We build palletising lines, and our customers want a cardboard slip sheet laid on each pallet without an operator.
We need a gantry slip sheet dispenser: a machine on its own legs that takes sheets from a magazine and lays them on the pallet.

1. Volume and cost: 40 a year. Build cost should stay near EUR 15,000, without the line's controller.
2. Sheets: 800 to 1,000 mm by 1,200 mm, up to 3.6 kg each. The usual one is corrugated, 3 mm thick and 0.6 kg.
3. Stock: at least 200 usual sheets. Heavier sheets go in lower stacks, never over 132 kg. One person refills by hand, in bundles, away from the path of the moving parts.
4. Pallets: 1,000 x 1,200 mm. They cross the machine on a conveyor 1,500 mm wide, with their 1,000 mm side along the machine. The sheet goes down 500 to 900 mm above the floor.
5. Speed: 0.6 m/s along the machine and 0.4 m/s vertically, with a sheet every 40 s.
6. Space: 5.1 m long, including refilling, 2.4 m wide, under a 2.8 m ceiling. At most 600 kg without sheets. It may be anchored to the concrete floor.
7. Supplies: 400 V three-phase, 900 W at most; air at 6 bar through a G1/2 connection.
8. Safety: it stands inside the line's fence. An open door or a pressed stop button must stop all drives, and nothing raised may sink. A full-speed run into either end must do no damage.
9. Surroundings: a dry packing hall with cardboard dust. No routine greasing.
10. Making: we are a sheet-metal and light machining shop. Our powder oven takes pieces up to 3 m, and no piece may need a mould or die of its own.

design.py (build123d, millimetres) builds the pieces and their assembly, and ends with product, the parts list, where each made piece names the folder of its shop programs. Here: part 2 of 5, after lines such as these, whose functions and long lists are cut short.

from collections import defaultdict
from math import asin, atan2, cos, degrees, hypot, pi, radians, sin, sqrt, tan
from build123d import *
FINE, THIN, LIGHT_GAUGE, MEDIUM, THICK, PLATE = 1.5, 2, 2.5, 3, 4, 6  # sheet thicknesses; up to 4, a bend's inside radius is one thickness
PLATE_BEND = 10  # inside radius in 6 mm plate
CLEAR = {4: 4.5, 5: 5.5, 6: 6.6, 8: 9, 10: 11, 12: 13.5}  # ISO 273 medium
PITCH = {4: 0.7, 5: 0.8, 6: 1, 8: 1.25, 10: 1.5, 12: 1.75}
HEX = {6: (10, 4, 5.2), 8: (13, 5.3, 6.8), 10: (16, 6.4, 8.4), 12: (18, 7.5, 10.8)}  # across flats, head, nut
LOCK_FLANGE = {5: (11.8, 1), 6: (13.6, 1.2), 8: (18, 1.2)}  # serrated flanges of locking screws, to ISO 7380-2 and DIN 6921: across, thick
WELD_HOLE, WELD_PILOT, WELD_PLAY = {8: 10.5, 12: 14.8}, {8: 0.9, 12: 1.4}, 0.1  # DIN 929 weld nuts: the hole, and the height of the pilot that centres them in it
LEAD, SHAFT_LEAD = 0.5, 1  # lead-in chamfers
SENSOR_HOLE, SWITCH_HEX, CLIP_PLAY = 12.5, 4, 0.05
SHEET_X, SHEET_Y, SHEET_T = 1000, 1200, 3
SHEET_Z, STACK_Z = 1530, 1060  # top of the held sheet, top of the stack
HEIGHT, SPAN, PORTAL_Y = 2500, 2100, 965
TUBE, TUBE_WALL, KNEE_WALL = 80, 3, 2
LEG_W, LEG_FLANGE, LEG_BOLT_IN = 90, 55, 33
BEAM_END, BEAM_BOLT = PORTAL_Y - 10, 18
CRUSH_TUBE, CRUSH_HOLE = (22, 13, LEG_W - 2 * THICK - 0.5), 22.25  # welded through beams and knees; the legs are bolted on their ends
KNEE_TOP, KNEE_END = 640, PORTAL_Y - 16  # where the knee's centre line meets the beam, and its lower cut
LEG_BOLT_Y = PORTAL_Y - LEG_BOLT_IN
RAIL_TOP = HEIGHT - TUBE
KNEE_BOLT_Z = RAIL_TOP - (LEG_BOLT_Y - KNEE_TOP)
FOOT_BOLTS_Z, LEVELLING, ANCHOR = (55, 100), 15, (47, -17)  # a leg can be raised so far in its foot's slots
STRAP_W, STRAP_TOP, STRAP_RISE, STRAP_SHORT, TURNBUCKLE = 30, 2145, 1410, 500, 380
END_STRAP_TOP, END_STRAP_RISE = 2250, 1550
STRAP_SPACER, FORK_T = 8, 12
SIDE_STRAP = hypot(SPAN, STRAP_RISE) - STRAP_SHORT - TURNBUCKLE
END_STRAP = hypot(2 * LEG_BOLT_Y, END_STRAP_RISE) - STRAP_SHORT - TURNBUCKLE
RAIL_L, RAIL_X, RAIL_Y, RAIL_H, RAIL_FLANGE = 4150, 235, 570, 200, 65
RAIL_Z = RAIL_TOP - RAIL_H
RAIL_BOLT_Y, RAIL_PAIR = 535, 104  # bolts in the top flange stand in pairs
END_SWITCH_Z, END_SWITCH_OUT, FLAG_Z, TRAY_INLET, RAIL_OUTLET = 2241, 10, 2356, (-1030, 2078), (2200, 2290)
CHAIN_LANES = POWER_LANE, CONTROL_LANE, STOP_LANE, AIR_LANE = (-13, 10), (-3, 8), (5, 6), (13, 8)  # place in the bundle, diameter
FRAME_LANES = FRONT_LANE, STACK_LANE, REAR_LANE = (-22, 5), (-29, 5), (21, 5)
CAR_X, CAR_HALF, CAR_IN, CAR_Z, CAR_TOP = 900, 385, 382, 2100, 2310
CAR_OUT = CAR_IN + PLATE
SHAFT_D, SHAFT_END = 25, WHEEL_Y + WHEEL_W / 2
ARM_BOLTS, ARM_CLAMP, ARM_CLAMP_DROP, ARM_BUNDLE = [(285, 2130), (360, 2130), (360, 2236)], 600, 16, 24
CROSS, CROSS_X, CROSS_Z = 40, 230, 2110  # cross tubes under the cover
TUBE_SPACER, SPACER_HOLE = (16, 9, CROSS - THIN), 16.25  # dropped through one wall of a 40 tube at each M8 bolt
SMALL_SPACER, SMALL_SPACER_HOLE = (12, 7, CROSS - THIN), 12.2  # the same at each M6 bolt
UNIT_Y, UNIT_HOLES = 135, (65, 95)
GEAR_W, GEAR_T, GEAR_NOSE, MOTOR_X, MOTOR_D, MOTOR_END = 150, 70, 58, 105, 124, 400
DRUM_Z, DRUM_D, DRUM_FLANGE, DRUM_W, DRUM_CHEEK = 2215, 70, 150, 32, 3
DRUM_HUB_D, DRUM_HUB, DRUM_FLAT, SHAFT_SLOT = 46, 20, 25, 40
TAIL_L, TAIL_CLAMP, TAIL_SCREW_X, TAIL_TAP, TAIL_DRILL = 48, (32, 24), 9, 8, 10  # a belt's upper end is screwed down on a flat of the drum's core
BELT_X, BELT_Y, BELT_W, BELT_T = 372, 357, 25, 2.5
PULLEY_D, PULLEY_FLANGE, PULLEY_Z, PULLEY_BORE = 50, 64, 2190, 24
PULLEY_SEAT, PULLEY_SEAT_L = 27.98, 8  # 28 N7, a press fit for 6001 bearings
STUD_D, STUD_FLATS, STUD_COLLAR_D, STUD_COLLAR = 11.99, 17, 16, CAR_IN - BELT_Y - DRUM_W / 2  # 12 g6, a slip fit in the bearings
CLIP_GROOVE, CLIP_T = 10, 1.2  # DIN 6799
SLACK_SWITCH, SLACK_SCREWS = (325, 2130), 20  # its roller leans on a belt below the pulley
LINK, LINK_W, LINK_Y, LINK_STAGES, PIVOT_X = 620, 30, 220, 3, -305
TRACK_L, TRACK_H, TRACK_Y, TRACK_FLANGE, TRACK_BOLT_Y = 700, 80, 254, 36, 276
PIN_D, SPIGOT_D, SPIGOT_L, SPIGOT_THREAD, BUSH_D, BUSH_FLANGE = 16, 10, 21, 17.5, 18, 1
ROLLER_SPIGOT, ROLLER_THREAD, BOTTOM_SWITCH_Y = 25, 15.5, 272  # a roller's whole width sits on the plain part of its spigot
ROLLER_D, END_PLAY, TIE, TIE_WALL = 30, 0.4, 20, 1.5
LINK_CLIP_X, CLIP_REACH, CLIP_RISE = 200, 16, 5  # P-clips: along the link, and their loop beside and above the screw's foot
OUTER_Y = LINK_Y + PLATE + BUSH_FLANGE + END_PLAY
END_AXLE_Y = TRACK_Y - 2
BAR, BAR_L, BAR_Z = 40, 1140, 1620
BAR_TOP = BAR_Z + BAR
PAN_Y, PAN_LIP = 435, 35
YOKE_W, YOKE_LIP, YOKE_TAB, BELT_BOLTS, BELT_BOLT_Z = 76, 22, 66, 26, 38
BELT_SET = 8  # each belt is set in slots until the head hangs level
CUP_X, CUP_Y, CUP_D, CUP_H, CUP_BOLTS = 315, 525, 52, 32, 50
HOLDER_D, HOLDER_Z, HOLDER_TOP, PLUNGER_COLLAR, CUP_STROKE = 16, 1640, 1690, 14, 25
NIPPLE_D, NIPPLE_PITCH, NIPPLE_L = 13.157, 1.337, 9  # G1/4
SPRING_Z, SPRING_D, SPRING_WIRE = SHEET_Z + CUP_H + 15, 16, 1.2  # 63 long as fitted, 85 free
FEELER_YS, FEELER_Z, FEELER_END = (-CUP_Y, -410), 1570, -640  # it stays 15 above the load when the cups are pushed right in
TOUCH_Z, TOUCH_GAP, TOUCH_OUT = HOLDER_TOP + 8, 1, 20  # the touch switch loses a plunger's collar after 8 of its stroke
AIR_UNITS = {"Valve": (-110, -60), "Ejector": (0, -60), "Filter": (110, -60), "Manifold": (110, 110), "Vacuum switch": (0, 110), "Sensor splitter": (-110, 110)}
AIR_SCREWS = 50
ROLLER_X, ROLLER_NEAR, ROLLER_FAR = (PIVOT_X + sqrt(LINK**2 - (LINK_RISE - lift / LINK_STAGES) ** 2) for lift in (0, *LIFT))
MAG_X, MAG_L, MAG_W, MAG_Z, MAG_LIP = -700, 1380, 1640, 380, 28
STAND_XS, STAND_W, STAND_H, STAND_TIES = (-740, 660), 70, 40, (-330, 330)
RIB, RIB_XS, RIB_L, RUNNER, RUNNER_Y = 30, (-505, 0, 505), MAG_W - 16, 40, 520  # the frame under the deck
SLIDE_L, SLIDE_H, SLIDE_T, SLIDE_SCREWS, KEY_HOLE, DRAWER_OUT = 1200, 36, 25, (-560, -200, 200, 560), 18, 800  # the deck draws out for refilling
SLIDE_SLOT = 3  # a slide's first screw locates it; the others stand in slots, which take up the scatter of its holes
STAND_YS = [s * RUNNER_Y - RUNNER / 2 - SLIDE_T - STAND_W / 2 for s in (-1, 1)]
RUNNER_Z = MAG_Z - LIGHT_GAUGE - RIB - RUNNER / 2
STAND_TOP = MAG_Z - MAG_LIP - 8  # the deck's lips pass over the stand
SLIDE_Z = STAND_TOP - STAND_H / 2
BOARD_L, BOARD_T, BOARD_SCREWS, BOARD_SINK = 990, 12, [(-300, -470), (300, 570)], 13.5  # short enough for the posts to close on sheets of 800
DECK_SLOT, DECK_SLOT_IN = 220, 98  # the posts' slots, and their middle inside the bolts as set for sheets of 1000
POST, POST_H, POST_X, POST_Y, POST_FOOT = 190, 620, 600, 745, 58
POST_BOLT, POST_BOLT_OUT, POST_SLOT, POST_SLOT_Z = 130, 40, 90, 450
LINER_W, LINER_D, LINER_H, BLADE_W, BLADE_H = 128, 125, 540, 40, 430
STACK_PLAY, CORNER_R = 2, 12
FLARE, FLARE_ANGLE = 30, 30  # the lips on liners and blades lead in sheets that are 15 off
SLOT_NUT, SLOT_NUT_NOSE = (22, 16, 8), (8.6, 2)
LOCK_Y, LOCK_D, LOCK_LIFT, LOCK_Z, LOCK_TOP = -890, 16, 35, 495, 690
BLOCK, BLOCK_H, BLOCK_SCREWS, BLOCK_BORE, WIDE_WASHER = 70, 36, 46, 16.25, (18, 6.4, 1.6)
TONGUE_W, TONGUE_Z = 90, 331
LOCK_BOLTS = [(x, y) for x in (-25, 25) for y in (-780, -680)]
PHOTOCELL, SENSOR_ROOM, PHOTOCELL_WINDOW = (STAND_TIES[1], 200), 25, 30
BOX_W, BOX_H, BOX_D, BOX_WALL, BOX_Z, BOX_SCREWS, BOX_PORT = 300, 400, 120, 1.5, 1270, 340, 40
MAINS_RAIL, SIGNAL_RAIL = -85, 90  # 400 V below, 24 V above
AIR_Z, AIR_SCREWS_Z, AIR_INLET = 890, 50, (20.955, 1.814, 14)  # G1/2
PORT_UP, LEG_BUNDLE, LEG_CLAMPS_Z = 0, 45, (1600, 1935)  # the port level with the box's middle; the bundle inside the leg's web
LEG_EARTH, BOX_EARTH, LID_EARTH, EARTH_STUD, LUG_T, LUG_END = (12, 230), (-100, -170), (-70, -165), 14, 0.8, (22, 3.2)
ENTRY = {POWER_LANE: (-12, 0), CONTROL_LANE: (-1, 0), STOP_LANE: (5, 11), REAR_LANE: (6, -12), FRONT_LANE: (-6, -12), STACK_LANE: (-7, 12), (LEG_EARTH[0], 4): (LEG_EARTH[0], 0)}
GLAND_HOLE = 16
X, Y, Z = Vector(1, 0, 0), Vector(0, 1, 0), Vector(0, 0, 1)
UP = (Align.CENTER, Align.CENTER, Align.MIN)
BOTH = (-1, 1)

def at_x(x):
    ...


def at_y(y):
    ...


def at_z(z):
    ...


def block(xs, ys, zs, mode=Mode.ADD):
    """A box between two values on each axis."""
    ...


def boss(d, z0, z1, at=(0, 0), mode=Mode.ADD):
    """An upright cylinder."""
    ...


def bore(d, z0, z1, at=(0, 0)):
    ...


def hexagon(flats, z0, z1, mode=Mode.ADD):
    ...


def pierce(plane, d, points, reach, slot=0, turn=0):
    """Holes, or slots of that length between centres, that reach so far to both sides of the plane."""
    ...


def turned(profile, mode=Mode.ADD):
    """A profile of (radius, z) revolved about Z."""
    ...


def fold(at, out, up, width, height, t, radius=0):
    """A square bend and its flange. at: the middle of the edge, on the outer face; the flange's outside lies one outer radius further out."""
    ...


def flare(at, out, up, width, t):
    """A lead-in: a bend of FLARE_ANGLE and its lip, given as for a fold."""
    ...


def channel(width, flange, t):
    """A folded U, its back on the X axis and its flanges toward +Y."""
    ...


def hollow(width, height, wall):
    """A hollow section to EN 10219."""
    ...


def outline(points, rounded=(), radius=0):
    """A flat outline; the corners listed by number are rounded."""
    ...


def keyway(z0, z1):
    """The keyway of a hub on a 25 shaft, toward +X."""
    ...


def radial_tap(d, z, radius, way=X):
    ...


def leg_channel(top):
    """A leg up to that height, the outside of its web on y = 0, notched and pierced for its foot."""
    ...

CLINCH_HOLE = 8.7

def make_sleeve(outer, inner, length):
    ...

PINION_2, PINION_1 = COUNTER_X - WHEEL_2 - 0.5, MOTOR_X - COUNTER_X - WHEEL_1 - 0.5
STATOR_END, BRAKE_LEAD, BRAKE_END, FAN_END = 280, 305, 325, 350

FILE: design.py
def make_rotor():
    with BuildPart() as rotor:
        boss(2 * PINION_1, 40, GEAR_T)
        boss(17, GEAR_T, FAN_END)
        boss(24, GEAR_T + 16.1, STATOR_END - 16.1)
        boss(61, 120, 230)
        boss(76, STATOR_END + 1, STATOR_END + 8)
        boss(104, FAN_END - 3, FAN_END)
        with BuildSketch(at_z(BRAKE_END + 5)):
            with PolarLocations(34, 7):
                Rectangle(34, 2)
        extrude(amount=FAN_END - BRAKE_END - 6)
        boss(10, FAN_END, FAN_END + 30)
    return rotor.part


def make_brake():
    with BuildPart() as brake:
        boss(98, STATOR_END, BRAKE_END)
        bore(80, STATOR_END, STATOR_END + 8.3)
        bore(24, STATOR_END, BRAKE_END)
    return brake.part


def make_encoder():
    with BuildPart() as encoder:
        boss(58, FAN_END + 6, MOTOR_END - 1.5)
        bore(10.2, FAN_END, FAN_END + 32)
    return encoder.part


def make_fan_cowl():
    r, start = MOTOR_D / 2, STATOR_END - 18
    with BuildPart() as cowl:
        turned([(r - 8, start), (r, start), (r, MOTOR_END - 12), (r - 12, MOTOR_END), (0, MOTOR_END), (0, MOTOR_END - 1.5), (r - 12.5, MOTOR_END - 1.5),
                (r - 1.5, MOTOR_END - 12.5), (r - 1.5, start + 2), (r - 8, start + 2)])
        pierce(at_z(MOTOR_END), 12, [(39 * cos(k * pi / 7), 39 * sin(k * pi / 7)) for k in range(14)], 2)
        bore(10, MOTOR_END - 2, MOTOR_END)
        pierce(at_y(-r), 10, [(0, BRAKE_LEAD)], 4)
    return cowl.part


# ---- Hoist
DRUM_PROFILE = [(DRUM_HUB_D / 2, -DRUM_W / 2 - DRUM_HUB), (DRUM_HUB_D / 2, -DRUM_W / 2), (DRUM_FLANGE / 2, -DRUM_W / 2), (DRUM_FLANGE / 2, DRUM_CHEEK - DRUM_W / 2),
                (DRUM_D / 2, DRUM_CHEEK - DRUM_W / 2), (DRUM_D / 2, DRUM_W / 2 - DRUM_CHEEK), (DRUM_FLANGE / 2, DRUM_W / 2 - DRUM_CHEEK), (DRUM_FLANGE / 2, DRUM_W / 2)]
DRUM_SCREW_Z = -(DRUM_W + DRUM_HUB) / 2
DRUM_SPACER = (30, 26, CAR_OUT + 2 - BELT_Y - DRUM_W / 2)  # from the bearing's inner ring, it sets a drum in line with its pulleys
PULLEY_SLEEVE = (16, 13, DRUM_W - 2 * PULLEY_SEAT_L)


def lead_in(d, z, way):
    """The chamfer at the mouth of a bore; way points out of it."""
    turned([(0, z), (d / 2 + LEAD, z), (d / 2, z - way * LEAD), (0, z - way * LEAD)], Mode.SUBTRACT)


def make_drum():
    """Each belt's end lies on a flat of the core, under a clamp whose screws stay below the coil and are reached from above."""
    low, high, cheek, core = DRUM_PROFILE[0][1], DRUM_W / 2, DRUM_W / 2 - DRUM_CHEEK, (5 - PITCH[5]) / 2
    with BuildPart() as drum:
        turned([(0, low), *DRUM_PROFILE, (0, high)])
        bore(SHAFT_D, low, high)
        lead_in(SHAFT_D, low, -1)
        lead_in(SHAFT_D, high, 1)
        keyway(low, high)
        screws = [(s * TAIL_SCREW_X, 0) for s in BOTH]
        for s in BOTH:  # tapped M5
            block((-DRUM_D / 2, DRUM_D / 2), (s * DRUM_FLAT, s * DRUM_D / 2), (-cheek, cheek), Mode.SUBTRACT)
            pierce(at_y(s * DRUM_FLAT), 5, screws, TAIL_TAP)
            pierce(at_y(s * DRUM_FLAT), 2 * core, screws, TAIL_DRILL)
        radial_tap(6, DRUM_SCREW_Z, DRUM_HUB_D / 2, -X)
    return drum.part


def make_belt_tail():
    """A belt's upper end, punched for its screws."""
    with BuildPart() as tail:
        Box(TAIL_L, BELT_W, BELT_T, align=UP)
        pierce(at_z(0), CLEAR[5], [(s * TAIL_SCREW_X, 0) for s in BOTH], BELT_T)
    return tail.part


def make_tail_clamp():
    with BuildPart() as clamp:
        with BuildSketch():
            RectangleRounded(*TAIL_CLAMP, 4)
            with GridLocations(2 * TAIL_SCREW_X, 0, 2, 1):
                Circle(CLEAR[5] / 2, mode=Mode.SUBTRACT)
        extrude(amount=MEDIUM)
    return clamp.part


def make_drum_spacer():
    return make_sleeve(*DRUM_SPACER)


def make_pulley_sleeve():
    return make_sleeve(*PULLEY_SLEEVE)


def make_pulley():
    w, cheek = DRUM_W / 2, DRUM_W / 2 - DRUM_CHEEK
    with BuildPart() as pulley:
        turned([(0, -w), (PULLEY_FLANGE / 2, -w), (PULLEY_FLANGE / 2, -cheek), (PULLEY_D / 2, -cheek), (PULLEY_D / 2, cheek), (PULLEY_FLANGE / 2, cheek), (PULLEY_FLANGE / 2, w), (0, w)])
        bore(PULLEY_BORE, -w, w)
        for s in BOTH:
            pierce(at_z(s * w), PULLEY_SEAT, [(0, 0)], PULLEY_SEAT_L)
            lead_in(PULLEY_SEAT, s * w, s)
    return pulley.part


STUD_GROOVE = STUD_COLLAR + DRUM_W + 0.1
STUD_END = STUD_GROOVE + CLIP_T + 4


def make_pulley_stud():
    """The collar bears on z = 0, and a spanner holds it between side plate and pulley; the thread points to -Z."""
    r, groove = STUD_D / 2, CLIP_GROOVE / 2
    with BuildPart() as stud:
        turned([(0, -SPIGOT_L), (SPIGOT_D / 2 - 1, -SPIGOT_L), (SPIGOT_D / 2, 1 - SPIGOT_L), (SPIGOT_D / 2, 0), (STUD_COLLAR_D / 2, 0), (STUD_COLLAR_D / 2, STUD_COLLAR),
                (r, STUD_COLLAR), (r, STUD_GROOVE), (groove, STUD_GROOVE), (groove, STUD_GROOVE + CLIP_T + CLIP_PLAY), (r, STUD_GROOVE + CLIP_T + CLIP_PLAY),
                (r, STUD_END - LEAD), (r - LEAD, STUD_END), (0, STUD_END)])
        hexagon(STUD_FLATS, 0, STUD_COLLAR - 1)
    return stud.part


# ---- Scissors
AXLE_HOLE = SPIGOT_D + 0.1
LONG_SPACER = (20, 16.5, END_AXLE_Y - OUTER_Y)
SHORT_SPACER = (20, 16.5, END_AXLE_Y - OUTER_Y - PLATE - BUSH_FLANGE - END_PLAY)
SPACER_COLLAR_D, SPACER_COLLAR_T = 40, 4  # wider than a track's slot, it runs inside the web and keeps the roller on its edge
SPACER_NOSE = 0.5  # holds the collar off the roller's outer ring


def make_link(holes, clips=True):
    with BuildPart() as link:
        with BuildSketch():
            SlotCenterToCenter(LINK, LINK_W)
            for k, d in enumerate(holes):
                with Locations(((k - 1) * LINK / 2, 0)):
                    Circle(d / 2, mode=Mode.SUBTRACT)
            if clips:  # tapped M5
                with GridLocations(2 * LINK_CLIP_X, 0, 2, 1):
                    Circle(5 / 2, mode=Mode.SUBTRACT)
        extrude(amount=PLATE / 2, both=True)
        seats = [edge for edge in link.faces().sort_by(Axis.Z)[0].edges().filter_by(GeomType.CIRCLE) if abs(2 * edge.radius - AXLE_HOLE) < 0.01]
        if seats:  # countersunk, to clear the radius under an axle's shoulder
            chamfer(seats, LEAD)
    return link.part


def make_inner_link():
    return make_link((BUSH_D, BUSH_D, BUSH_D))


def make_outer_link():
    return make_link((AXLE_HOLE, AXLE_HOLE, AXLE_HOLE))


def make_end_link():
    return make_link((AXLE_HOLE, AXLE_HOLE, BUSH_D), clips=False)


def make_link_tie():
    with BuildPart() as tie:
        extrude(hollow(TIE, TIE, TIE_WALL), LINK_Y, both=True)
    return tie.part


def make_axle(shoulder, spigot=SPIGOT_L):
    """Bright bar 16 h9 with an M10 spigot at each end. Its nuts are tightened to 30 Nm, which lays 145 MPa on a shoulder."""
    tip = shoulder + spigot
    half = [(PIN_D / 2, shoulder), (SPIGOT_D / 2, shoulder), (SPIGOT_D / 2, tip - 1), (SPIGOT_D / 2 - 1, tip), (0, tip)]
    with BuildPart() as axle:
        turned([(r, -z) for r, z in reversed(half)] + half)
    return axle.part


def make_link_axle():
    return make_axle(OUTER_Y)


def make_end_axle():
    return make_axle(END_AXLE_Y)


def make_roller_axle():
    return make_axle(END_AXLE_Y, ROLLER_SPIGOT)


def make_collared_spacer(outer, inner, length):
    """The collar lies at the top, toward the track."""
    with BuildPart() as spacer:
        boss(outer, 0, length)
        boss(SPACER_COLLAR_D, length - SPACER_NOSE - SPACER_COLLAR_T, length - SPACER_NOSE)
        bore(inner, 0, length)
    return spacer.part


def make_long_spacer():
    return make_collared_spacer(*LONG_SPACER)


def make_short_spacer():
    return make_collared_spacer(*SHORT_SPACER)


def make_bush():
    with BuildPart() as bush:
        boss(BUSH_D, -PLATE, 0)
        boss(BUSH_D + 6, 0, BUSH_FLANGE)
        bore(PIN_D + 0.08, -PLATE, BUSH_FLANGE)
    return bush.part


def make_track():
    """The inner face on y = 0. One end of the scissors turns in the hole, the other rolls in the slot, whose end stops the descent."""
    play = 0.6
    near, far = ROLLER_NEAR + play / 2, ROLLER_FAR + 3
    with BuildPart() as track:
        extrude(Plane((0, 0, 0), x_dir=Z, z_dir=-X) * channel(TRACK_H, TRACK_FLANGE, MEDIUM), TRACK_L / 2, both=True)
        pierce(at_y(0), SPIGOT_D + 0.2, [(PIVOT_X, 0)], MEDIUM)
        pierce(at_y(0), ROLLER_D + play, [((near + far) / 2, 0)], MEDIUM, slot=far - near)
        pierce(at_z(0), CLEAR[8], [(k * CROSS_X, TRACK_BOLT_Y - TRACK_Y) for k in (-1, 0, 1)] + [(ROLLER_NEAR, BOTTOM_SWITCH_Y - TRACK_Y)], TRACK_H)
    return track.part


# ---- Head
CUP_BOLT_YS = [s * (CUP_Y + k * CUP_BOLTS / 2) for s in BOTH for k in BOTH]
FRAME_BOLT_YS = [s * y for s in BOTH for y in (TRACK_BOLT_Y, BELT_Y)]
FEELER_SENSOR, FEELER_FOOT = (-38, -581), BAR_TOP + 6  # the sensor, and the underside of its tab


def make_head_beam():
    with BuildPart() as beam:
        extrude(at_y(0) * hollow(BAR, BAR, THIN), BAR_L / 2, both=True)
        pierce(at_z(0), CLEAR[8], [(0, y) for y in FRAME_BOLT_YS], BAR)
        pierce(at_z(0), CLEAR[6], [(0, y) for y in CUP_BOLT_YS], BAR)
        pierce(at_x(0), CLEAR[6], [(y, 0) for y in FEELER_YS], BAR)
        pierce(at_z(BAR / 2), SPACER_HOLE, [(0, y) for y in FRAME_BOLT_YS], THIN)
        pierce(at_z(BAR / 2), SMALL_SPACER_HOLE, [(0, y) for y in CUP_BOLT_YS], THIN)
        pierce(at_x(-BAR / 2), SMALL_SPACER_HOLE, [(y, 0) for y in FEELER_YS], THIN)
    return beam.part


def make_head_pan():
    """Lies under both beams, and carries the pneumatics."""
    t, half, edge = THIN, CROSS_X + BAR / 2, PAN_Y - 2 * THIN
    with BuildPart() as pan:
        block((-half, half), (-BELT_Y - 25, BELT_Y + 25), (0, t))
        block((BAR + 20 - half, half - BAR - 20), (-edge, edge), (0, t))
        for s in BOTH:
            fold((0, s * edge, 0), s * Y, Z, 2 * (half - BAR - 20), PAN_LIP, t)
        pierce(at_z(0), CLEAR[8], [(s * CROSS_X, y) for s in BOTH for y in FRAME_BOLT_YS], t)
        pierce(at_z(0), CLEAR[5], [(x, y + s * AIR_SCREWS / 2) for x, y in AIR_UNITS.values() for s in BOTH], t)
    return pan.part


YOKE_END = BELT_X - BELT_T / 2


def make_belt_yoke():
    """A channel across both beams; a belt is clamped to the tab at each end."""
    t = MEDIUM
    with BuildPart() as yoke:
        block((2 * t - YOKE_END, YOKE_END - 2 * t), (2 * t - YOKE_W / 2, YOKE_W / 2 - 2 * t), (0, t))
        for s in BOTH:
            fold((0, s * (YOKE_W / 2 - 2 * t), 0), s * Y, Z, 2 * YOKE_END - 40, YOKE_LIP, t)
            fold((s * (YOKE_END - 2 * t), 0, 0), s * X, Z, YOKE_W - 4 * t, YOKE_TAB, t)
        pierce(at_z(0), CLEAR[8], [(s * CROSS_X, 0) for s in BOTH], t)
        pierce(at_x(0), CLEAR[6], [(0, BELT_BOLT_Z + s * BELT_BOLTS / 2) for s in BOTH], BELT_X, slot=BELT_SET, turn=90)
    return yoke.part


def make_belt_clamp():
    with BuildPart() as clamp:
        with BuildSketch():
            RectangleRounded(BELT_W + 8, BELT_BOLTS + 24, 5)
            with GridLocations(0, BELT_BOLTS, 1, 2):
                Circle(CLEAR[6] / 2, mode=Mode.SUBTRACT)
        extrude(amount=PLATE)
    return clamp.part


def make_belt_end():
    """The clamped end of a belt, punched for its bolts. Origin: between them."""
    with BuildPart() as end:
        block((-BELT_W / 2, BELT_W / 2), (-28, 40), (0, BELT_T))
        pierce(at_z(0), CLEAR[6], [(0, s * BELT_BOLTS / 2) for s in BOTH], BELT_T)
    return end.part


def make_cup_plate():
    """Origin: on the beam's centre line."""
    reach = CUP_X - CROSS_X
    with BuildPart() as plate:
        extrude(outline([(-BAR / 2, -45), (reach + 30, -35), (reach + 30, 35), (-BAR / 2, 45)], range(4), 6), PLATE)
        pierce(at_z(0), CLEAR[6], [(0, s * CUP_BOLTS / 2) for s in BOTH], PLATE)
        pierce(at_z(0), HOLDER_D + 0.5, [(reach, 0)], PLATE)
    return plate.part


def make_feeler_bracket():
    """A perforated plate on the side of a beam; its tab holds the sheet sensor."""
    t, top, rear = PLATE, FEELER_FOOT - PLATE_BEND, FEELER_YS[1] + 20
    with BuildPart() as bracket:
        edge = [(rear, top), (FEELER_END, top), (FEELER_END, FEELER_Z), (rear, FEELER_Z)]
        extrude(at_x(-t) * outline(edge, range(4), 5), t)
        fold((0, FEELER_SENSOR[1], top), Z, -X, 36, 56, t, PLATE_BEND)
        pierce(at_x(0), CLEAR[6], [(y, BAR_Z + BAR / 2) for y in FEELER_YS], t)
        pierce(at_x(0), 12, [(rear - 19 - 18 * k, FEELER_Z + 12 + 18 * row) for k in range(8) for row in range(3)], t)
        pierce(at_z(FEELER_FOOT), SENSOR_HOLE, [FEELER_SENSOR], t)
    return bracket.part


TOUCH_FACE = PLUNGER_COLLAR / 2 + TOUCH_GAP + TOUCH_OUT


def make_touch_bracket():
    """Is clamped under a cup holder's nut, and holds the touch switch. Origin: on the holder's axis."""
    t, width, rise = THIN, 30, TOUCH_Z - BAR_TOP - PLATE
    with BuildPart() as bracket:
        with BuildSketch():
            Circle(width / 2)
            Rectangle(TOUCH_FACE - t, width, align=(Align.MAX, Align.CENTER))
            Circle(HOLDER_D / 2 + 0.25, mode=Mode.SUBTRACT)
        extrude(amount=t)
        fold((t - TOUCH_FACE, 0, 0), -X, Z, width, rise + 12, t)
        pierce(at_x(-TOUCH_FACE), CLEAR[8], [(0, rise)], t)
    return bracket.part


def make_cup():
    r = CUP_D / 2
    with BuildPart() as cup:
        turned([(r, 0), (16, 8), (r - 1, 15), (14, 23), (11, CUP_H), (NIPPLE_D / 2, CUP_H), (NIPPLE_D / 2, CUP_H - NIPPLE_L), (12, 21), (r - 5, 15), (12, 8), (r - 4, 0)])
    return cup.part


def make_holder_sleeve():
    with BuildPart() as sleeve:
        boss(HOLDER_D, HOLDER_Z, HOLDER_TOP)
        boss(13, SPRING_Z + CUP_STROKE, HOLDER_Z)
        hexagon(22, BAR_TOP - 6, BAR_TOP)
        bore(10.1, SPRING_Z, HOLDER_TOP)
    return sleeve.part


def make_holder_plunger():
    """Hollow, with a G1/4 nipple in the cup and a push-in fitting on top."""
    with BuildPart() as plunger:
        boss(NIPPLE_D, SHEET_Z + CUP_H - NIPPLE_L, SHEET_Z + CUP_H)
        hexagon(19, SHEET_Z + CUP_H, SPRING_Z)
        boss(10, SPRING_Z, HOLDER_TOP)
        boss(PLUNGER_COLLAR, HOLDER_TOP, HOLDER_TOP + 16)
        bore(6, SHEET_Z, HOLDER_TOP + 16)
    return plunger.part


def make_cup_spring():
    return make_sleeve(SPRING_D, SPRING_D - 2 * SPRING_WIRE, HOLDER_Z - SPRING_Z)


def make_air_unit(width, length, height, ports=()):
    """A pneumatic or electric unit on the pan, tapped from below, with push-in ports (x, y, z, way)."""
    with BuildPart() as unit:
        Box(width, length, height, align=UP)
        chamfer(unit.edges().filter_by(Axis.Y).group_by(Axis.Z)[-1], 2)
        for x, y, z, way in ports:
            with Locations(Plane((x, y, z), z_dir=way)):
                Cylinder(7, 10, align=UP)
        pierce(at_z(0), 5, [(0, s * AIR_SCREWS / 2) for s in BOTH], 12)
    return unit.part


# ---- Magazine
def make_deck():
    t, x, y = LIGHT_GAUGE, MAG_L / 2 - 2 * LIGHT_GAUGE, MAG_W / 2 - 2 * LIGHT_GAUGE
    with BuildPart() as deck:
        with BuildSketch(at_z(-t)):
            Rectangle(2 * x, 2 * y)
            RectangleRounded(860, 880, 40, mode=Mode.SUBTRACT)
            for i in BOTH:
                for k in BOTH:  # hand holes under the stack's edge
                    add(outline([(i * 45, k * 500), (i * 250, k * 500), (i * 250, k * 605), (i * 150, k * 698), (i * 45, k * 698)], range(5), 10), mode=Mode.SUBTRACT)
        extrude(amount=t)
        for s in BOTH:
            fold((0, s * y, 0), s * Y, -Z, 2 * x - 2, MAG_LIP, t)
            fold((s * x, 0, 0), s * X, -Z, 2 * y - 2, MAG_LIP, t)
        corners = [(i, k) for i in BOTH for k in BOTH]
        pierce(at_z(0), CLEAR[8], [(i * (POST_X - POST_BOLT - DECK_SLOT_IN), k * (POST_Y + POST_BOLT_OUT)) for i, k in corners], t, slot=DECK_SLOT)
        pierce(at_z(0), CLEAR[8], [(i * (POST_X + POST_BOLT_OUT - DECK_SLOT_IN), k * (POST_Y - POST_BOLT)) for i, k in corners], t, slot=DECK_SLOT)
        pierce(at_z(0), CLEAR[8], [(i * 590, k * 130) for i, k in corners], t, slot=140)
        pierce(at_z(0), 16, [(68, -748)], t, slot=40)
        pierce(at_z(0), CLEAR[8], LOCK_BOLTS, t)
        pierce(at_z(0), CLEAR[6], BOARD_SCREWS, t)
    return deck.part


def make_deck_rib():
    """Welded under the deck from lip to lip; it carries the overhang with its posts."""
    with BuildPart() as rib:
        extrude(at_y(0) * hollow(RIB, RIB, FINE), RIB_L / 2, both=True)
    return rib.part


def slide_holes(width, level, side):
    """In a tube: a hole and three slots in the wall on that side, which takes a slide, and holes that pass the screws and their key in the other."""
    points = [(x, level) for x in SLIDE_SCREWS]
    pierce(at_y(side * width / 2), CLEAR[6], points[:1], THIN)
    pierce(at_y(side * width / 2), CLEAR[6], points[1:], THIN, slot=SLIDE_SLOT)
    pierce(at_y(-side * width / 2), KEY_HOLE, points, THIN)


def make_runner():
    """Welded under the ribs."""
    with BuildPart() as runner:
        extrude(at_x(0) * hollow(RUNNER, RUNNER, THIN), SLIDE_L / 2, both=True)
        slide_holes(RUNNER, SLIDE_Z - RUNNER_Z, -1)
    return runner.part


SLIDE_RACE, SLIDE_PLAY, SLIDE_PEG, SLIDE_TAP = (13, 21, 26, 16), 0.05, (SLIDE_L / 2 - 30, SLIDE_L / 2 - 10), 9  # race: from, to, its height and its mouth's


def slide_race(play):
    """The section of a slide's moving member, whose balls stay undrawn."""
    start, end, height, mouth = SLIDE_RACE
    block((-SLIDE_L / 2, SLIDE_L / 2), (start + play, end - play), (play - height / 2, height / 2 - play), Mode.ADD if play else Mode.SUBTRACT)
    block((-SLIDE_L / 2, SLIDE_L / 2), (end - play, SLIDE_T), (play - mouth / 2, mouth / 2 - play), Mode.ADD if play else Mode.SUBTRACT)


def make_slide_rail():
    """Its back on y = 0; the ends of its groove stop the moving member."""
    with BuildPart() as rail:
        block((-SLIDE_L / 2, SLIDE_L / 2), (0, SLIDE_T - 2), (-SLIDE_H / 2, SLIDE_H / 2))
        slide_race(0)
        block((SLIDE_PEG[0] - DRAWER_OUT, SLIDE_PEG[1]), (SLIDE_RACE[0] - 5, SLIDE_RACE[0]), (5, 12), Mode.SUBTRACT)
        pierce(at_y(0), 6, [(x, 0) for x in SLIDE_SCREWS], SLIDE_TAP)
    return rail.part


def make_slide_member():
    with BuildPart() as member:
        slide_race(SLIDE_PLAY)
        block(SLIDE_PEG, (SLIDE_RACE[0] - 4, SLIDE_RACE[1] - 1), (6, 11))
        pierce(at_y(SLIDE_T), 6, [(x, 0) for x in SLIDE_SCREWS], SLIDE_TAP)
    return member.part


def make_stand_leg():
    with BuildPart() as leg:
        leg_channel(STAND_TOP)
    return leg.part


STAND_BEAM = (STAND_XS[0] + THICK, STAND_XS[1] - THICK)
STAND_TIE = (STAND_YS[0] - STAND_W / 2, STAND_YS[1] + STAND_W / 2)


def make_stand_beam():
    with BuildPart() as beam:
        extrude(at_x(STAND_BEAM[0]) * hollow(STAND_W, STAND_H, THIN), STAND_BEAM[1] - STAND_BEAM[0])
        slide_holes(STAND_W, 0, 1)
    return beam.part


def make_stand_tie():
    with BuildPart() as tie:
        extrude(at_y(STAND_TIE[1]) * hollow(STAND_H, STAND_H, THIN), STAND_TIE[1] - STAND_TIE[0])
        pierce(at_z(-STAND_H / 2), SENSOR_HOLE, [(0, PHOTOCELL[1])], THIN)
        pierce(at_z(STAND_H / 2), SENSOR_ROOM, [(0, PHOTOCELL[1])], THIN)
    return tie.part


def make_post():
    """An angle with its outer corner on the origin, and a foot on each leg."""
    t, foot = LIGHT_GAUGE, POST - 20
    with BuildPart() as post:
        block((2 * t, POST), (0, t), (2 * t, POST_H))
        fold((2 * t, 0, (POST_H + 2 * t) / 2), -X, Y, POST_H - 2 * t, POST, t)
        fold((POST - foot / 2, t, 2 * t), -Z, -Y, foot, POST_FOOT + t, t)
        fold((t, POST - foot / 2, 2 * t), -Z, -X, foot, POST_FOOT + t, t)
        fillet([edge for edge in post.edges().group_by(Axis.Z)[-1] if max(edge.center().X, edge.center().Y) > POST - 1], CORNER_R)
        pierce(at_z(0), CLEAR[8], [(POST_BOLT, -POST_BOLT_OUT), (-POST_BOLT_OUT, POST_BOLT)], t)
        for face in (at_x(0), at_y(0)):
            pierce(face, CLEAR[8], [(POST_SLOT, POST_SLOT_Z)], t, slot=70)
    return post.part


LINER_NUT = POST_Y - POST_SLOT - SHEET_Y / 2 - STACK_PLAY


def make_liner():
    """A channel in a post, whose back guides the stack's short side."""
    with BuildPart() as liner:
        extrude(channel(LINER_W, LINER_D, FINE), LINER_H)
        fillet(liner.edges().group_by(Axis.Z)[-1].group_by(Axis.Y)[-1], CORNER_R)
        width, root = LINER_W - 8 * FINE, LINER_H + 2 * FINE
        block((-width / 2, width / 2), (0, FINE), (LINER_H, root))
        flare((0, 0, root), Z, Y, width, FINE)
        pierce(at_x(0), WELD_HOLE[8], [(LINER_NUT, POST_SLOT_Z)], LINER_W)
    return liner.part


def make_blade():
    """Welded to a liner by one edge; it guides the stack's long side with its face on y = 0."""
    straight = BLADE_H - FLARE
    with BuildPart() as blade:
        block((-BLADE_W / 2, BLADE_W / 2), (0, LIGHT_GAUGE), (0, straight))
        flare((0, 0, straight), Z, Y, BLADE_W, LIGHT_GAUGE)
    return blade.part


def make_board():
    with BuildPart() as board:
        Box(BOARD_L, SHEET_Y, BOARD_T, align=UP)
        bore(PHOTOCELL_WINDOW, 0, BOARD_T, PHOTOCELL)
        with Locations(*[(*at, BOARD_T) for at in BOARD_SCREWS]):
            CounterSinkHole(CLEAR[6] / 2, BOARD_SINK / 2, counter_sink_angle=90)
    return board.part


def make_sheets(height):
    with BuildPart() as sheets:
        Box(SHEET_X, SHEET_Y, height, align=UP)
    return sheets.part


def make_clamp_lever():
    """Bears on z = 0, its M8 stud toward -Z."""
    with BuildPart() as lever:
        turned([(0, -20), (4, -20), (4, 0), (8, 0), (8, 10), (10, 10), (9, 30), (0, 30)])
        extrude(at_y(0) * outline([(0, 16), (30, 22), (66, 36), (64, 43), (28, 33), (0, 29)], (1, 2, 3, 4), 3), 5, both=True)
    return lever.part


def make_slot_nut():
    """Bears on z = 0; its nose lies in the slot, which runs along X, and keeps it from turning."""
    (length, width, height), (nose, rise) = SLOT_NUT, SLOT_NUT_NOSE
    with BuildPart() as nut:
        Box(length, width, height, align=UP)
        block((-length / 2, length / 2), (-nose / 2, nose / 2), (-rise, 0))
        bore(8, -rise, height)
    return nut.part


LOCK_BACK = LOCK_Y + BLOCK / 2
LOCK_FOOT = TONGUE_Z + PLATE + 8
LOCK_CLIP, LOCK_CLIP_T = 12, 1.3
LOCK_GROOVES = (LOCK_Z - LOCK_LIFT - LOCK_CLIP_T - CLIP_PLAY, LOCK_Z + BLOCK_H)
KNOB_THREAD, KNOB_SEAT, RELIEF_D, LOCK_POINT = 16, LOCK_TOP - 4, 7.7, 3  # M10 with a relief to DIN 76


def make_lock_bracket():
    """Origin: on the deck, under the face that carries the upper block."""
    t, heel = PLATE, PLATE + PLATE_BEND
    with BuildPart() as bracket:
        block((-BLOCK / 2, BLOCK / 2), (heel, LOCK_BOLTS[-1][1] + 15 - LOCK_BACK), (0, t))
        fold((0, heel, 0), -Y, Z, BLOCK, LOCK_Z + BLOCK_H - MAG_Z, t, PLATE_BEND)
        pierce(at_z(0), CLEAR[8], [(x, y - LOCK_BACK) for x, y in LOCK_BOLTS], t)
        pierce(at_y(0), CLEAR[6], [(s * BLOCK_SCREWS / 2, LOCK_Z + BLOCK_H / 2 - MAG_Z) for s in BOTH], t)
    return bracket.part


def make_tongue():
    """Welded to the side of the stand's near beam. Origin: under the lock pin."""
    end = STAND_YS[0] - STAND_W / 2 - LOCK_Y
    with BuildPart() as tongue:
        extrude(outline([(-TONGUE_W / 2, end), (-TONGUE_W / 2, -TONGUE_W / 2), (TONGUE_W / 2, -TONGUE_W / 2), (TONGUE_W / 2, end)], (1, 2), 6), PLATE)
        pierce(at_z(0), CLEAR[6], [(0, s * BLOCK_SCREWS / 2) for s in BOTH], PLATE)
    return tongue.part

def make_lock_block(upper):
    """The upper one is bolted from the front, the lower one from above."""
    with BuildPart() as lock:
        Box(BLOCK, BLOCK, BLOCK_H, align=UP)
        bore(BLOCK_BORE, 0, BLOCK_H)
        lead_in(BLOCK_BORE, BLOCK_H, 1)
        if upper:
            pierce(at_y(0), CLEAR[6], [(s * BLOCK_SCREWS / 2, BLOCK_H / 2) for s in BOTH], BLOCK)
        else:
            pierce(at_z(0), CLEAR[6], [(s * BLOCK_SCREWS / 2, 0) for s in BOTH], BLOCK_H)
    return lock.part


def make_upper_block():
    return make_lock_block(True)


def make_lower_block():
    return make_lock_block(False)


def make_lock_pin():
    r, end = LOCK_D / 2, LOCK_TOP + KNOB_THREAD
    grooves = [point for z in LOCK_GROOVES for point in ((r, z), (LOCK_CLIP / 2, z), (LOCK_CLIP / 2, z + LOCK_CLIP_T + CLIP_PLAY), (r, z + LOCK_CLIP_T + CLIP_PLAY))]
    with BuildPart() as pin:
        turned([(0, LOCK_FOOT), (r - LOCK_POINT, LOCK_FOOT), (r, LOCK_FOOT + LOCK_POINT), *grooves, (r, KNOB_SEAT),
                (RELIEF_D / 2, KNOB_SEAT), (RELIEF_D / 2, LOCK_TOP), (SPIGOT_D / 2, LOCK_TOP), (SPIGOT_D / 2, end - 1), (SPIGOT_D / 2 - 1, end), (0, end)])
    return pin.part


def make_knob():
    """Its flat on z = 0."""
    with BuildPart() as knob:
        with Locations((0, 0, 17)):
            Sphere(20)
        bore(40, -10, 0)
        bore(10, 0, KNOB_THREAD + 8)
    return knob.part


# ---- Bought electrics and pneumatics
def make_switch(d, length, collar):
    """A threaded sensor: its collar bears on z = 0, its face looks along +Z, its plug is at the other end."""
    with BuildPart() as switch:
        boss(d, collar - length, collar)
        hexagon(d + 5, 0, SWITCH_HEX)
        boss(d - 1.5, collar - length - 10, collar - length)
    return switch.part


def make_slack_switch():
    """A limit switch on z = 0 and between its screws, with its lever as the taut belt holds it; its lead leaves toward -X."""
    middle, roller = CAR_IN - BELT_Y, (BELT_X - BELT_T / 2 - 8 - SLACK_SWITCH[0], -20)
    with BuildPart() as switch:
        block((-35, 22), (-15, 15), (0, 16))
        boss(8, 16, middle - 6, (13, 0))
        with BuildSketch(at_z(middle - 8)):
            SlotCenterPoint(((13 + roller[0]) / 2, roller[1] / 2), roller, 10)
        extrude(amount=2)
        boss(16, middle - 6, middle + 6, roller)
        pierce(at_z(0), 5, SLACK_TAPS, 12)
    return switch.part


SLACK_TAPS = [(0, s * SLACK_SCREWS / 2) for s in BOTH]
UNIT_W, UNIT_L = 150, 220
UNIT_TAPS = [(i * UNIT_HOLES[0], k * UNIT_HOLES[1]) for i in BOTH for k in BOTH]
MAINS_PLUG, ENCODER_PLUG, MOTOR_PLUG, BUS_PLUG = range(4)  # an inverter's plugs, counted along +Y
STOP_OUT, STOP_IN = range(2)  # the first two of its sockets


def make_inverter():
    """A sealed inverter with a finned lid. Toward +X it has four plugs, and over them five M12 sockets: safe torque off out and in, and three inputs."""
    with BuildPart() as inverter:
        with BuildSketch():
            RectangleRounded(UNIT_W, UNIT_L, 6)
        extrude(amount=80)
        with BuildSketch(at_z(80)):
            with GridLocations(0, 14, 1, 14):
                Rectangle(UNIT_W - 20, 3)
        extrude(amount=26)
        with BuildSketch(at_x(UNIT_W / 2)):
            with Locations((0, 50)):
                with GridLocations(45, 0, 4, 1):
                    Circle(11)
            with Locations((0, 70)):
                with GridLocations(36, 0, 5, 1):
                    Circle(7.5)
        extrude(amount=22)
        pierce(at_z(0), 5, UNIT_TAPS, 12)
    return inverter.part


def make_terminal_box():
    with BuildPart() as box:
        with BuildSketch():
            RectangleRounded(UNIT_W, UNIT_L, 6)
        extrude(amount=75)
        block((-60, 60), (-85, 85), (14, 72), Mode.SUBTRACT)
        block((-22, 22), (-70, 70), (14, 55))
        with BuildSketch(at_y(-UNIT_L / 2)):
            with Locations((0, 45)):
                with GridLocations(34, 0, 4, 1):
                    Circle(11)
        extrude(amount=12)
        pierce(at_z(0), 5, UNIT_TAPS, 12)
    return box.part


def make_io_block():
    with BuildPart() as unit:
        with BuildSketch():
            with Locations((-18, 0)):
                RectangleRounded(60, UNIT_L, 4)
        extrude(amount=30)
        with BuildSketch(at_z(30)):
            with Locations((-18, 0)):
                with GridLocations(30, 36, 2, 5):
                    Circle(7.5)
        extrude(amount=12)
        pierce(at_z(0), 5, [(0, k * UNIT_HOLES[1]) for k in BOTH], 12)
    return unit.part


LID_SCREWS = [(i * (BOX_W / 2 - 10), k * (BOX_H / 2 - 10)) for i in BOTH for k in BOTH]
MAINS_GLAND, SIGNAL_GLANDS = (50, 80), [(168, z) for z in (26, 60, 94)]  # (x, z) in the floor; (y, z) in the left wall
BUTTONS = {"Main switch": (-155, 80), "Stop button": (155, 80)}  # (y, z) in the right wall
MODULES = {  # rail, x of each copy, width, height
    "Fuse holder": (MAINS_RAIL, [95], 54, 65), "Contactor": (MAINS_RAIL, [40, -8], 45, 85), "Power terminals": (MAINS_RAIL, [-58], 48, 45),
    "Power supply": (MAINS_RAIL, [-108], 40, 100), "Terminal row": (SIGNAL_RAIL, [-55], 140, 45), "Safety relay": (SIGNAL_RAIL, [35], 22.5, 100),
    "Input module": (SIGNAL_RAIL, [85], 50, 70)}


def make_connection_box():
    """Its back on z = 0, its Y upward; two top-hat rails (EN 60715) stand on the back wall."""
    with BuildPart() as box:
        with BuildSketch():
            RectangleRounded(BOX_W, BOX_H, 6)
        extrude(amount=BOX_D)
        with BuildSketch(at_z(BOX_WALL)):
            RectangleRounded(BOX_W - 2 * BOX_WALL, BOX_H - 2 * BOX_WALL, 6 - BOX_WALL)
        extrude(amount=BOX_D, mode=Mode.SUBTRACT)
        for y in (MAINS_RAIL, SIGNAL_RAIL):
            block((15 - BOX_W / 2, BOX_W / 2 - 15), (y - 13.5, y + 13.5), (BOX_WALL, 9))
            block((15 - BOX_W / 2, BOX_W / 2 - 15), (y - 17.5, y + 17.5), (8, 9))
        for x, y in LID_SCREWS:
            boss(18, 0, BOX_D, (x, y))
            bore(5, BOX_D - 14, BOX_D, (x, y))
        pierce(at_z(0), CLEAR[6], [(0, s * BOX_SCREWS / 2) for s in BOTH], 2)
        boss(6, 0, BOX_WALL + EARTH_STUD, BOX_EARTH)
        bore(BOX_PORT, 0, 2, (0, PORT_UP))
        pierce(at_y(-BOX_H / 2), GLAND_HOLE, [MAINS_GLAND], 2)
        pierce(at_x(-BOX_W / 2), GLAND_HOLE, SIGNAL_GLANDS, 2)
        pierce(at_x(BOX_W / 2), 22.3, BUTTONS.values(), 2)
    return box.part


def make_box_lid():
    with BuildPart() as lid:
        with BuildSketch():
            RectangleRounded(BOX_W, BOX_H, 6)
        extrude(amount=BOX_WALL)
        pierce(at_z(0), CLEAR[5], LID_SCREWS, BOX_WALL)
        boss(6, -EARTH_STUD, 0, LID_EARTH)
    return lid.part


def make_module(name):
    """Snaps on a top-hat rail, whose face is z = 0."""
    width, height = MODULES[name][2:]
    with BuildPart() as module:
        block((-width / 2, width / 2), (-45, 45), (-4, height * 0.7))
        block((-width / 2, width / 2), (-22, 22), (0, height))
        block((-width, width), (-17.5, 17.5), (-1, 0), Mode.SUBTRACT)
        block((-width, width), (-17, 17), (-4, -1), Mode.SUBTRACT)
    return module.part


def make_button(top):
    """For a 22 panel hole; bears on z = 0."""
    with BuildPart() as button:
        boss(22, -36, 0)
        boss(30, 0, 10)
        if top == "knob":  # its bar takes a padlock
            boss(48, 0, 8)
            block((-6, 6), (-22, 22), (8, 30))
            pierce(at_x(0), 8, [(12, 20)], 6)
        else:
            turned([(0, 10), (11, 10), (11, 18), (20, 20), (20, 27), (12, 32), (0, 33)])
    return button.part


def make_air_regulator():
    """Lockable valve, filter and regulator with gauge; its back on z = 0, its Y upward."""
    with BuildPart() as unit:
        block((-50, 50), (-35, 35), (0, 60))
        with Locations(Plane((20, 0, 32), z_dir=Y)):
            Cylinder(20, 140)
        with Locations((-25, 0, 60), (22, 0, 60)):
            Cylinder(19, 16, align=UP)
        pierce(at_z(0), 6, [(0, s * AIR_SCREWS_Z / 2) for s in BOTH], 14)
        pierce(at_x(-50), AIR_INLET[0], [(0, 30)], AIR_INLET[2])
    return unit.part


def make_earth_lug():
    """A ring terminal on z = 0, its barrel toward +X."""
    end, rise = LUG_END
    with BuildPart() as lug:
        boss(12, 0, LUG_T)
        block((0, end), (-2.5, 2.5), (0, LUG_T))
        with Locations(Plane((end, 0, rise), z_dir=-X)):
            Cylinder(3, 10, align=UP)
        bore(6.4, 0, LUG_T)
    return lug.part


def make_cable_entry():
    """Seals the port through box and leg, with a hole for each cable. Its rim lies on z = 0."""
    grip = BOX_WALL + THICK
    with BuildPart() as entry:
        boss(BOX_PORT + 8, 0, 3)
        boss(BOX_PORT, -grip, 0)
        boss(BOX_PORT + 3, -grip - 2, -grip)
        for (_, d), at in ENTRY.items():
            bore(d, -grip - 2, 3, at)
    return entry.part


CLAMP_TAP = 20


def make_cable_clamp(xs, height, holes):
    """A split block on z = 0, tapped M6 at its origin, that grips cables (x, z, diameter) which run along Y."""
    with BuildPart() as clamp:
        block(xs, (-8, 8), (0, height))
        bore(6, 0, CLAMP_TAP)
        for x, z, d in holes:
            pierce(at_y(0), d, [(x, z)], 8)
    return clamp.part


def make_leg_clamp():
    return make_cable_clamp((-35, 27), LEG_BUNDLE + 4, [(lane, LEG_BUNDLE - THICK, d) for lane, d in CHAIN_LANES + FRAME_LANES])


def make_arm_clamp():
    return make_cable_clamp((-8, ARM_CLAMP_DROP + 8), ARM_BUNDLE + 21, [(ARM_CLAMP_DROP, ARM_BUNDLE + lane, d) for lane, d in CHAIN_LANES])


def make_p_clip():
    """Screwed down on z = 0; its loop, toward +Y, holds an 8 mm cable that runs along X."""
    with BuildPart() as clip:
        block((-6, 6), (-6, CLIP_REACH), (0, 1))
        with Locations(Plane((0, CLIP_REACH, CLIP_RISE), z_dir=X)):
            Cylinder(CLIP_RISE - 0.1, 12)
        pierce(at_x(0), 8, [(CLIP_REACH, CLIP_RISE)], 6)
        bore(CLEAR[5], 0, 1)
    return clip.part


def make_adhesive_clip(d):
    """Sticks on z = 0, and holds a cable that runs along X, 1.5 above it."""
    with BuildPart() as clip:
        Box(16, 16, 1, align=UP)
        block((-4, 4), (-d / 2 - 1, d / 2 + 1), (0, d + 2.5))
        pierce(at_x(0), d, [(0, d / 2 + 1.5)], 4)
    return clip.part


# ---- Standard parts
def make_bolt(d, length):
    with BuildPart() as bolt:
        hexagon(HEX[d][0], 0, HEX[d][1])
        boss(d, -length, 0)
    return bolt.part


def make_lock_nut(d):
    flats, _, height = HEX[d]
    with BuildPart() as nut:
        hexagon(flats, 0, height)
        boss(flats - 2, height, height + 0.3 * d)
        bore(d, 0, 2 * d)
    return nut.part


def make_plain_nut(d, flats, height):
    with BuildPart() as nut:
        hexagon(flats, 0, height)
        bore(d, 0, height)
    return nut.part


def make_weld_nut(d, flats, height):
    with BuildPart() as nut:
        hexagon(flats, 0, height)
        boss(WELD_HOLE[d] - WELD_PLAY, -WELD_PILOT[d], 0)
        bore(d, -WELD_PILOT[d], height)
    return nut.part


def make_button_screw(d, length):
    r, height = {5: 4.75, 6: 5.25, 8: 7}[d], 0.55 * d
    with BuildPart() as screw:
        turned([(0, -length), (d / 2, -length), (d / 2, 0), (r, 0), (r, 0.25 * height), (0.75 * r, 0.7 * height), (0.42 * r, height), (0, height)])
        hexagon(d - 2 - (d == 8), height / 3, height, Mode.SUBTRACT)
    return screw.part


def make_locking_screw(d, length):
    """A button head on a flange, whose serrations bite into the work and stay undrawn."""
    (across, rim), height = LOCK_FLANGE[d], 0.55 * d
    with BuildPart() as screw:
        turned([(0, -length), (d / 2, -length), (d / 2, 0), (across / 2, 0), (across / 2, rim), (0.85 * d, rim), (0.65 * d, 0.8 * height), (0.42 * d, height), (0, height)])
        hexagon(d - 2, height / 3, height, Mode.SUBTRACT)
    return screw.part


def make_locking_bolt(d, length):
    """The same with a hexagon head."""
    across, rim = LOCK_FLANGE[d]
    with BuildPart() as bolt:
        turned([(0, -length), (d / 2, -length), (d / 2, 0), (across / 2, 0), (across / 2, rim), (HEX[d][0] / 2, 2 * rim), (0, 2 * rim)])
        hexagon(HEX[d][0], 0, d)
    return bolt.part


def make_countersunk_screw(d, length):
    r = 1.12 * d
    with BuildPart() as screw:
        turned([(0, -length), (d / 2, -length), (d / 2, d / 2 - r), (r, 0), (0, 0)])
        hexagon(d - 2, -0.4 * d, 0, Mode.SUBTRACT)
    return screw.part


def make_cap_screw(d, length):
    with BuildPart() as screw:
        boss(d, -length, 0)
        boss({6: 10, 8: 13}[d], 0, d)
        hexagon({6: 5, 8: 6}[d], d / 2, d, Mode.SUBTRACT)
    return screw.part


def make_set_screw(d, length):
    with BuildPart() as screw:
        turned([(0, -length), (d / 2 - 0.6, -length), (d / 2, 0.6 - length), (d / 2, 0), (0, 0)])
        hexagon(d / 2, -d / 2, 0, Mode.SUBTRACT)
    return screw.part


def make_clip(groove, outside, t):
    with BuildPart() as clip:
        boss(outside, 0, t)
        bore(groove, 0, t)
        block((0, outside), (-0.42 * groove, 0.42 * groove), (0, t), Mode.SUBTRACT)
    return clip.part


def make_clinch_nut():
    with BuildPart() as nut:
        boss(11, 0, 4)
        boss(CLINCH_HOLE, -0.9, 0)
        bore(6, -1, 4)
    return nut.part


def make_clinch_stud():
    """Its head lies flush in the sheet, on z = 0."""
    with BuildPart() as stud:
        turned([(0, 0), (3, 0), (3, 15.4), (2.4, 16), (0, 16)])
    return stud.part


def make_gland():
    with BuildPart() as gland:
        boss(16, -8, 0)
        hexagon(19, 0, 3.5)
        boss(15.2, 3.5, 5.5)
        turned([(0, 5.5), (10.6, 5.5), (10.6, 19), (7.6, 25), (0, 25)])
        bore(10, -8, 25)
    return gland.part


def make_buffer(d, height):
    """Stands on z = 0, its M8 stud toward -Z."""
    with BuildPart() as buffer:
        boss(d, 0, height)
        fillet(buffer.edges().sort_by(Axis.Z)[-1], 3)
        boss(8, -16, 0)
    return buffer.part


BEARINGS = {6001: (12, 17.1, 28, 8), 6005: (25, 32, 47, 12), 6200: (10, 16.4, 30, 9)}  # bore, inner ring, outside, width


def make_inner_ring(number):
    d, ring, _, width = BEARINGS[number]
    return make_sleeve(ring, d, width)


def make_outer_ring(number):
    _, ring, outside, width = BEARINGS[number]
    with BuildPart() as outer:
        boss(outside, 0, width)
        bore(ring + 0.1, 0, width)
        for z in (0, width):  # the seals lie below the rings' faces
            pierce(at_z(z), outside - 4, [(0, 0)], 0.3)
    return outer.part


# ---- Where each copy stands
PLACES, BODIES, JOINS, WHERE = defaultdict(list), defaultdict(list), [], {}
FLIP = Rot(180, 0, 0)


def facing(point, way, x=None):
    """The place at that point whose Z points along way."""
    return Location(Plane(point, x_dir=x or (Y if abs(way.X) > 0.9 else X), z_dir=way))


def put(piece, places, body="frame"):
    """Enters copies of a piece, and gives their names."""
    names = []
    for place in places:
        PLACES[piece].append(place)
        names.append(f"{piece}-{len(PLACES[piece])}")
        WHERE[names[-1]] = place
    BODIES[body] += names
    return names


def join(how, pairs):
    JOINS.extend([a, b, how] for a, b in pairs)


def step(names, way=Z, travel=300):
    return [{"put": list(names), "from": [round(v, 6) for v in way], "travel": travel}]


def axially(names, travel, then=None):
    """Steps for copies that each come in along their own Z; then: the move that brings them there from outside."""
    ways = defaultdict(list)
    for name in names:
        ways[tuple(round(v, 6) + 0 for v in Plane(WHERE[name]).z_dir)].append(name)
    if then:
        return [{"put": some, "path": [[v * travel for v in way], list(then)]} for way, some in ways.items()]
    return [s for way, some in ways.items() for s in step(some, way, travel)]


def aside(name, steps, way=Z, travel=300):
    """A group that is built on the bench and then brought in."""
    return [{"group": name, "steps": steps}] + step(["@" + name], way, travel)


def screwed(screw, places, body="frame"):
    return axially(put(screw, places, body), int(screw.rpartition("x")[2]) + 2)


def nutted(nut, places, body="frame", then=None):
    return axially(put(nut, places, body), 24, then)


def bolted(screw, grip, places, body="frame", then=None):
    """The steps for screws whose heads bear at these places, and then for their lock nuts."""
    size = screw.rpartition(" ")[2].partition("x")[0]
    return screwed(screw, places, body) + nutted(f"Lock nut {size}", [place * Pos(0, 0, -grip) * FLIP for place in places], body, then)


def washered(screw, grip, places, body="frame"):
    """The same with a wide washer under each head, for plastics."""
    t = WIDE_WASHER[2]
    return axially(put("Wide washer M6", places, body), 20) + bolted(screw, grip + t, [place * Pos(0, 0, t) for place in places], body)


def feet(legs):
    """A foot under each of these legs, with its bolts."""
    shoes = put("Foot", legs)
    return shoes, [s for leg in legs for s in bolted("Bolt M10x20", 2 * THICK, [leg * facing((0, -THICK, z), -Y) for z in FOOT_BOLTS_Z], then=Plane(leg).y_dir * 80)]


def sensor(piece, nut, place, grip, body="frame", then=None):
    name = put(piece, [place], body)
    return axially(name, 35 if then else 70, then) + axially(put(nut, [place * Pos(0, 0, -grip) * FLIP], body), 45)


def earth_lug(place, body="frame"):
    """The steps for a ring terminal and its nut on an earth stud, where the coat is masked; place's X points along the wire."""
    return axially(put("Earth lug", [place], body), 24) + nutted("Lock nut M6", [place * Pos(0, 0, LUG_T)], body)


def stuck(piece, places, host, body="frame"):
    """Self-adhesive clips on a piece."""
    clips = put(piece, places, body)
    join("glue", [(clip, host) for clip in clips])
    return axially(clips, 15)


def rings(number, places, fixed, turning):
    """Ball bearings: their inner rings, their outer rings."""
    return put(f"Inner ring {number}", places, fixed), put(f"Outer ring {number}", places, turning)


ORDER, JOINTS, COUPLES = [], [], []


def hinge(name, on, place, moves=None):
    JOINTS.append({"name": name, "type": "hinge", "on": on, "moves": moves or name, "at": tuple(place.position), "axis": tuple(Plane(place).z_dir)})


# Every through bolt has a lock nut. The short screws of the cover, the lid, the electric and air units, the slides and the rear axle have serrated
# flanges. The other screws in tapped holes on the carriage, the scissors and the head go in with thread locker.
# Portals, each bolted together and then stood up: a beam with its knees and crush tubes, two legs with their weld nuts, and feet
portal_feet = []
for x, kinds in ((0, ("Leg", "Leg")), (SPAN, ("Leg", "Supply leg"))):
    beam = put("Top beam", [Pos(x, 0, HEIGHT - TUBE / 2)])
    knees = put("Knee", [facing((x, s * KNEE_TOP, RAIL_TOP), s * Y + Z, s * Y - Z) for s in BOTH])
    heights = [HEIGHT - TUBE / 2 + k * BEAM_BOLT for k in BOTH] + [KNEE_BOLT_Z]
    tubes = put("Crush tube", [facing((x - CRUSH_TUBE[2] / 2, s * LEG_BOLT_Y, z), X) for z in heights for s in BOTH])
    join("weld", [(knee, beam[0]) for knee in knees] + list(zip(tubes, 4 * beam + knees)))
    steps = step(beam) + step(knees, -Z, 100) + axially(tubes, 100)
    leg_places = [Pos(x, s * PORTAL_Y, 0) * Rot(0, 0, 90 + 90 * s) for s in BOTH]
    for s, kind, place in zip(BOTH, kinds, leg_places):
        leg = put(kind, [place])
        nuts = put("Weld nut M12", [place * facing((0, THICK, z), Y, Z) for z in (STRAP_TOP, STRAP_TOP - STRAP_RISE)])
        if x == SPAN:
            nuts += put("Weld nut M12", [facing((x + LEG_W / 2 - THICK, s * LEG_BOLT_Y, z), -X, Z) for z in (END_STRAP_TOP, END_STRAP_TOP - END_STRAP_RISE)])
        join("weld", [(nut, leg[0]) for nut in nuts])
        steps += aside(leg[0].lower(), step(leg) + axially(nuts, 20), s * Y, 100)
    steps += bolted("Bolt M12x110", LEG_W, [facing((x - LEG_W / 2, s * LEG_BOLT_Y, z), -X) for z in heights for s in BOTH])
    shoes, foot_bolts = feet(leg_places)
    portal_feet += shoes
    ORDER += aside(f"portal at {x}", steps + step(shoes, -Z, 150) + foot_bolts, Z, 200)

# Braces: a cross of straps on both sides and at the rear; the second strap of a cross lies on spacers
crosses = [(s * Y, "Side strap", SIDE_STRAP, STRAP_RISE, [Vector(x, s * PORTAL_Y, STRAP_TOP) for x in (0, SPAN)]) for s in BOTH]
crosses += [(X, "End strap", END_STRAP, END_STRAP_RISE, [Vector(SPAN + LEG_W / 2, s * LEG_BOLT_Y, END_STRAP_TOP) for s in BOTH])]
for out, long_strap, length, rise, tops in crosses:
    for top, other, raised in ((tops[0], tops[1], 0), (tops[1], tops[0], STRAP_SPACER)):
        line = facing(top + out * raised, out, other - Z * rise - top)
        ends = [line, line * Pos(STRAP_SHORT + TURNBUCKLE + length, 0, 0)]
        forks = [line * Pos(STRAP_SHORT + x, 0, 0) for x in (0, TURNBUCKLE)]
        if raised:
            ORDER += axially(put("Strap spacer", [end * Pos(0, 0, -raised) for end in ends]), 30)
        straps = put("Short strap", [line]) + put(long_strap, forks[1:])
        steps = step(put("Turnbuckle", [forks[0] * facing((0, 0, THICK / 2), X, Y)]))
        steps += step(straps[:1], -Plane(line).x_dir, 50) + step(straps[1:], Plane(line).x_dir, 50)
        steps += bolted("Bolt M12x30", FORK_T, [fork * Pos(0, 0, (THICK + FORK_T) / 2) for fork in forks])
        ORDER += aside(straps[0].lower(), steps, out, 100)
        ORDER += screwed("Bolt M12x30" if raised else "Bolt M12x25", [end * Pos(0, 0, THICK) for end in ends])

# Rails, each hung under the beams by two clamp plates; the rear bolts also hold the rear buffers
rails = put("Near rail", [Pos(RAIL_X, -RAIL_Y, RAIL_Z)]) + put("Far rail", [Pos(RAIL_X, RAIL_Y, RAIL_Z)])
rail_gland = facing((RAIL_OUTLET[0], RAIL_Y, RAIL_OUTLET[1]), Y)
ORDER += step(rails, -Z, 250) + axially(put("Gland", [rail_gland]), 20) + nutted("Gland nut", [rail_gland * Pos(0, 0, -THICK) * FLIP])


def pairs(x, z):
    return [Pos(x + k * RAIL_PAIR / 2, s * RAIL_BOLT_Y, z) for s in BOTH for k in BOTH]
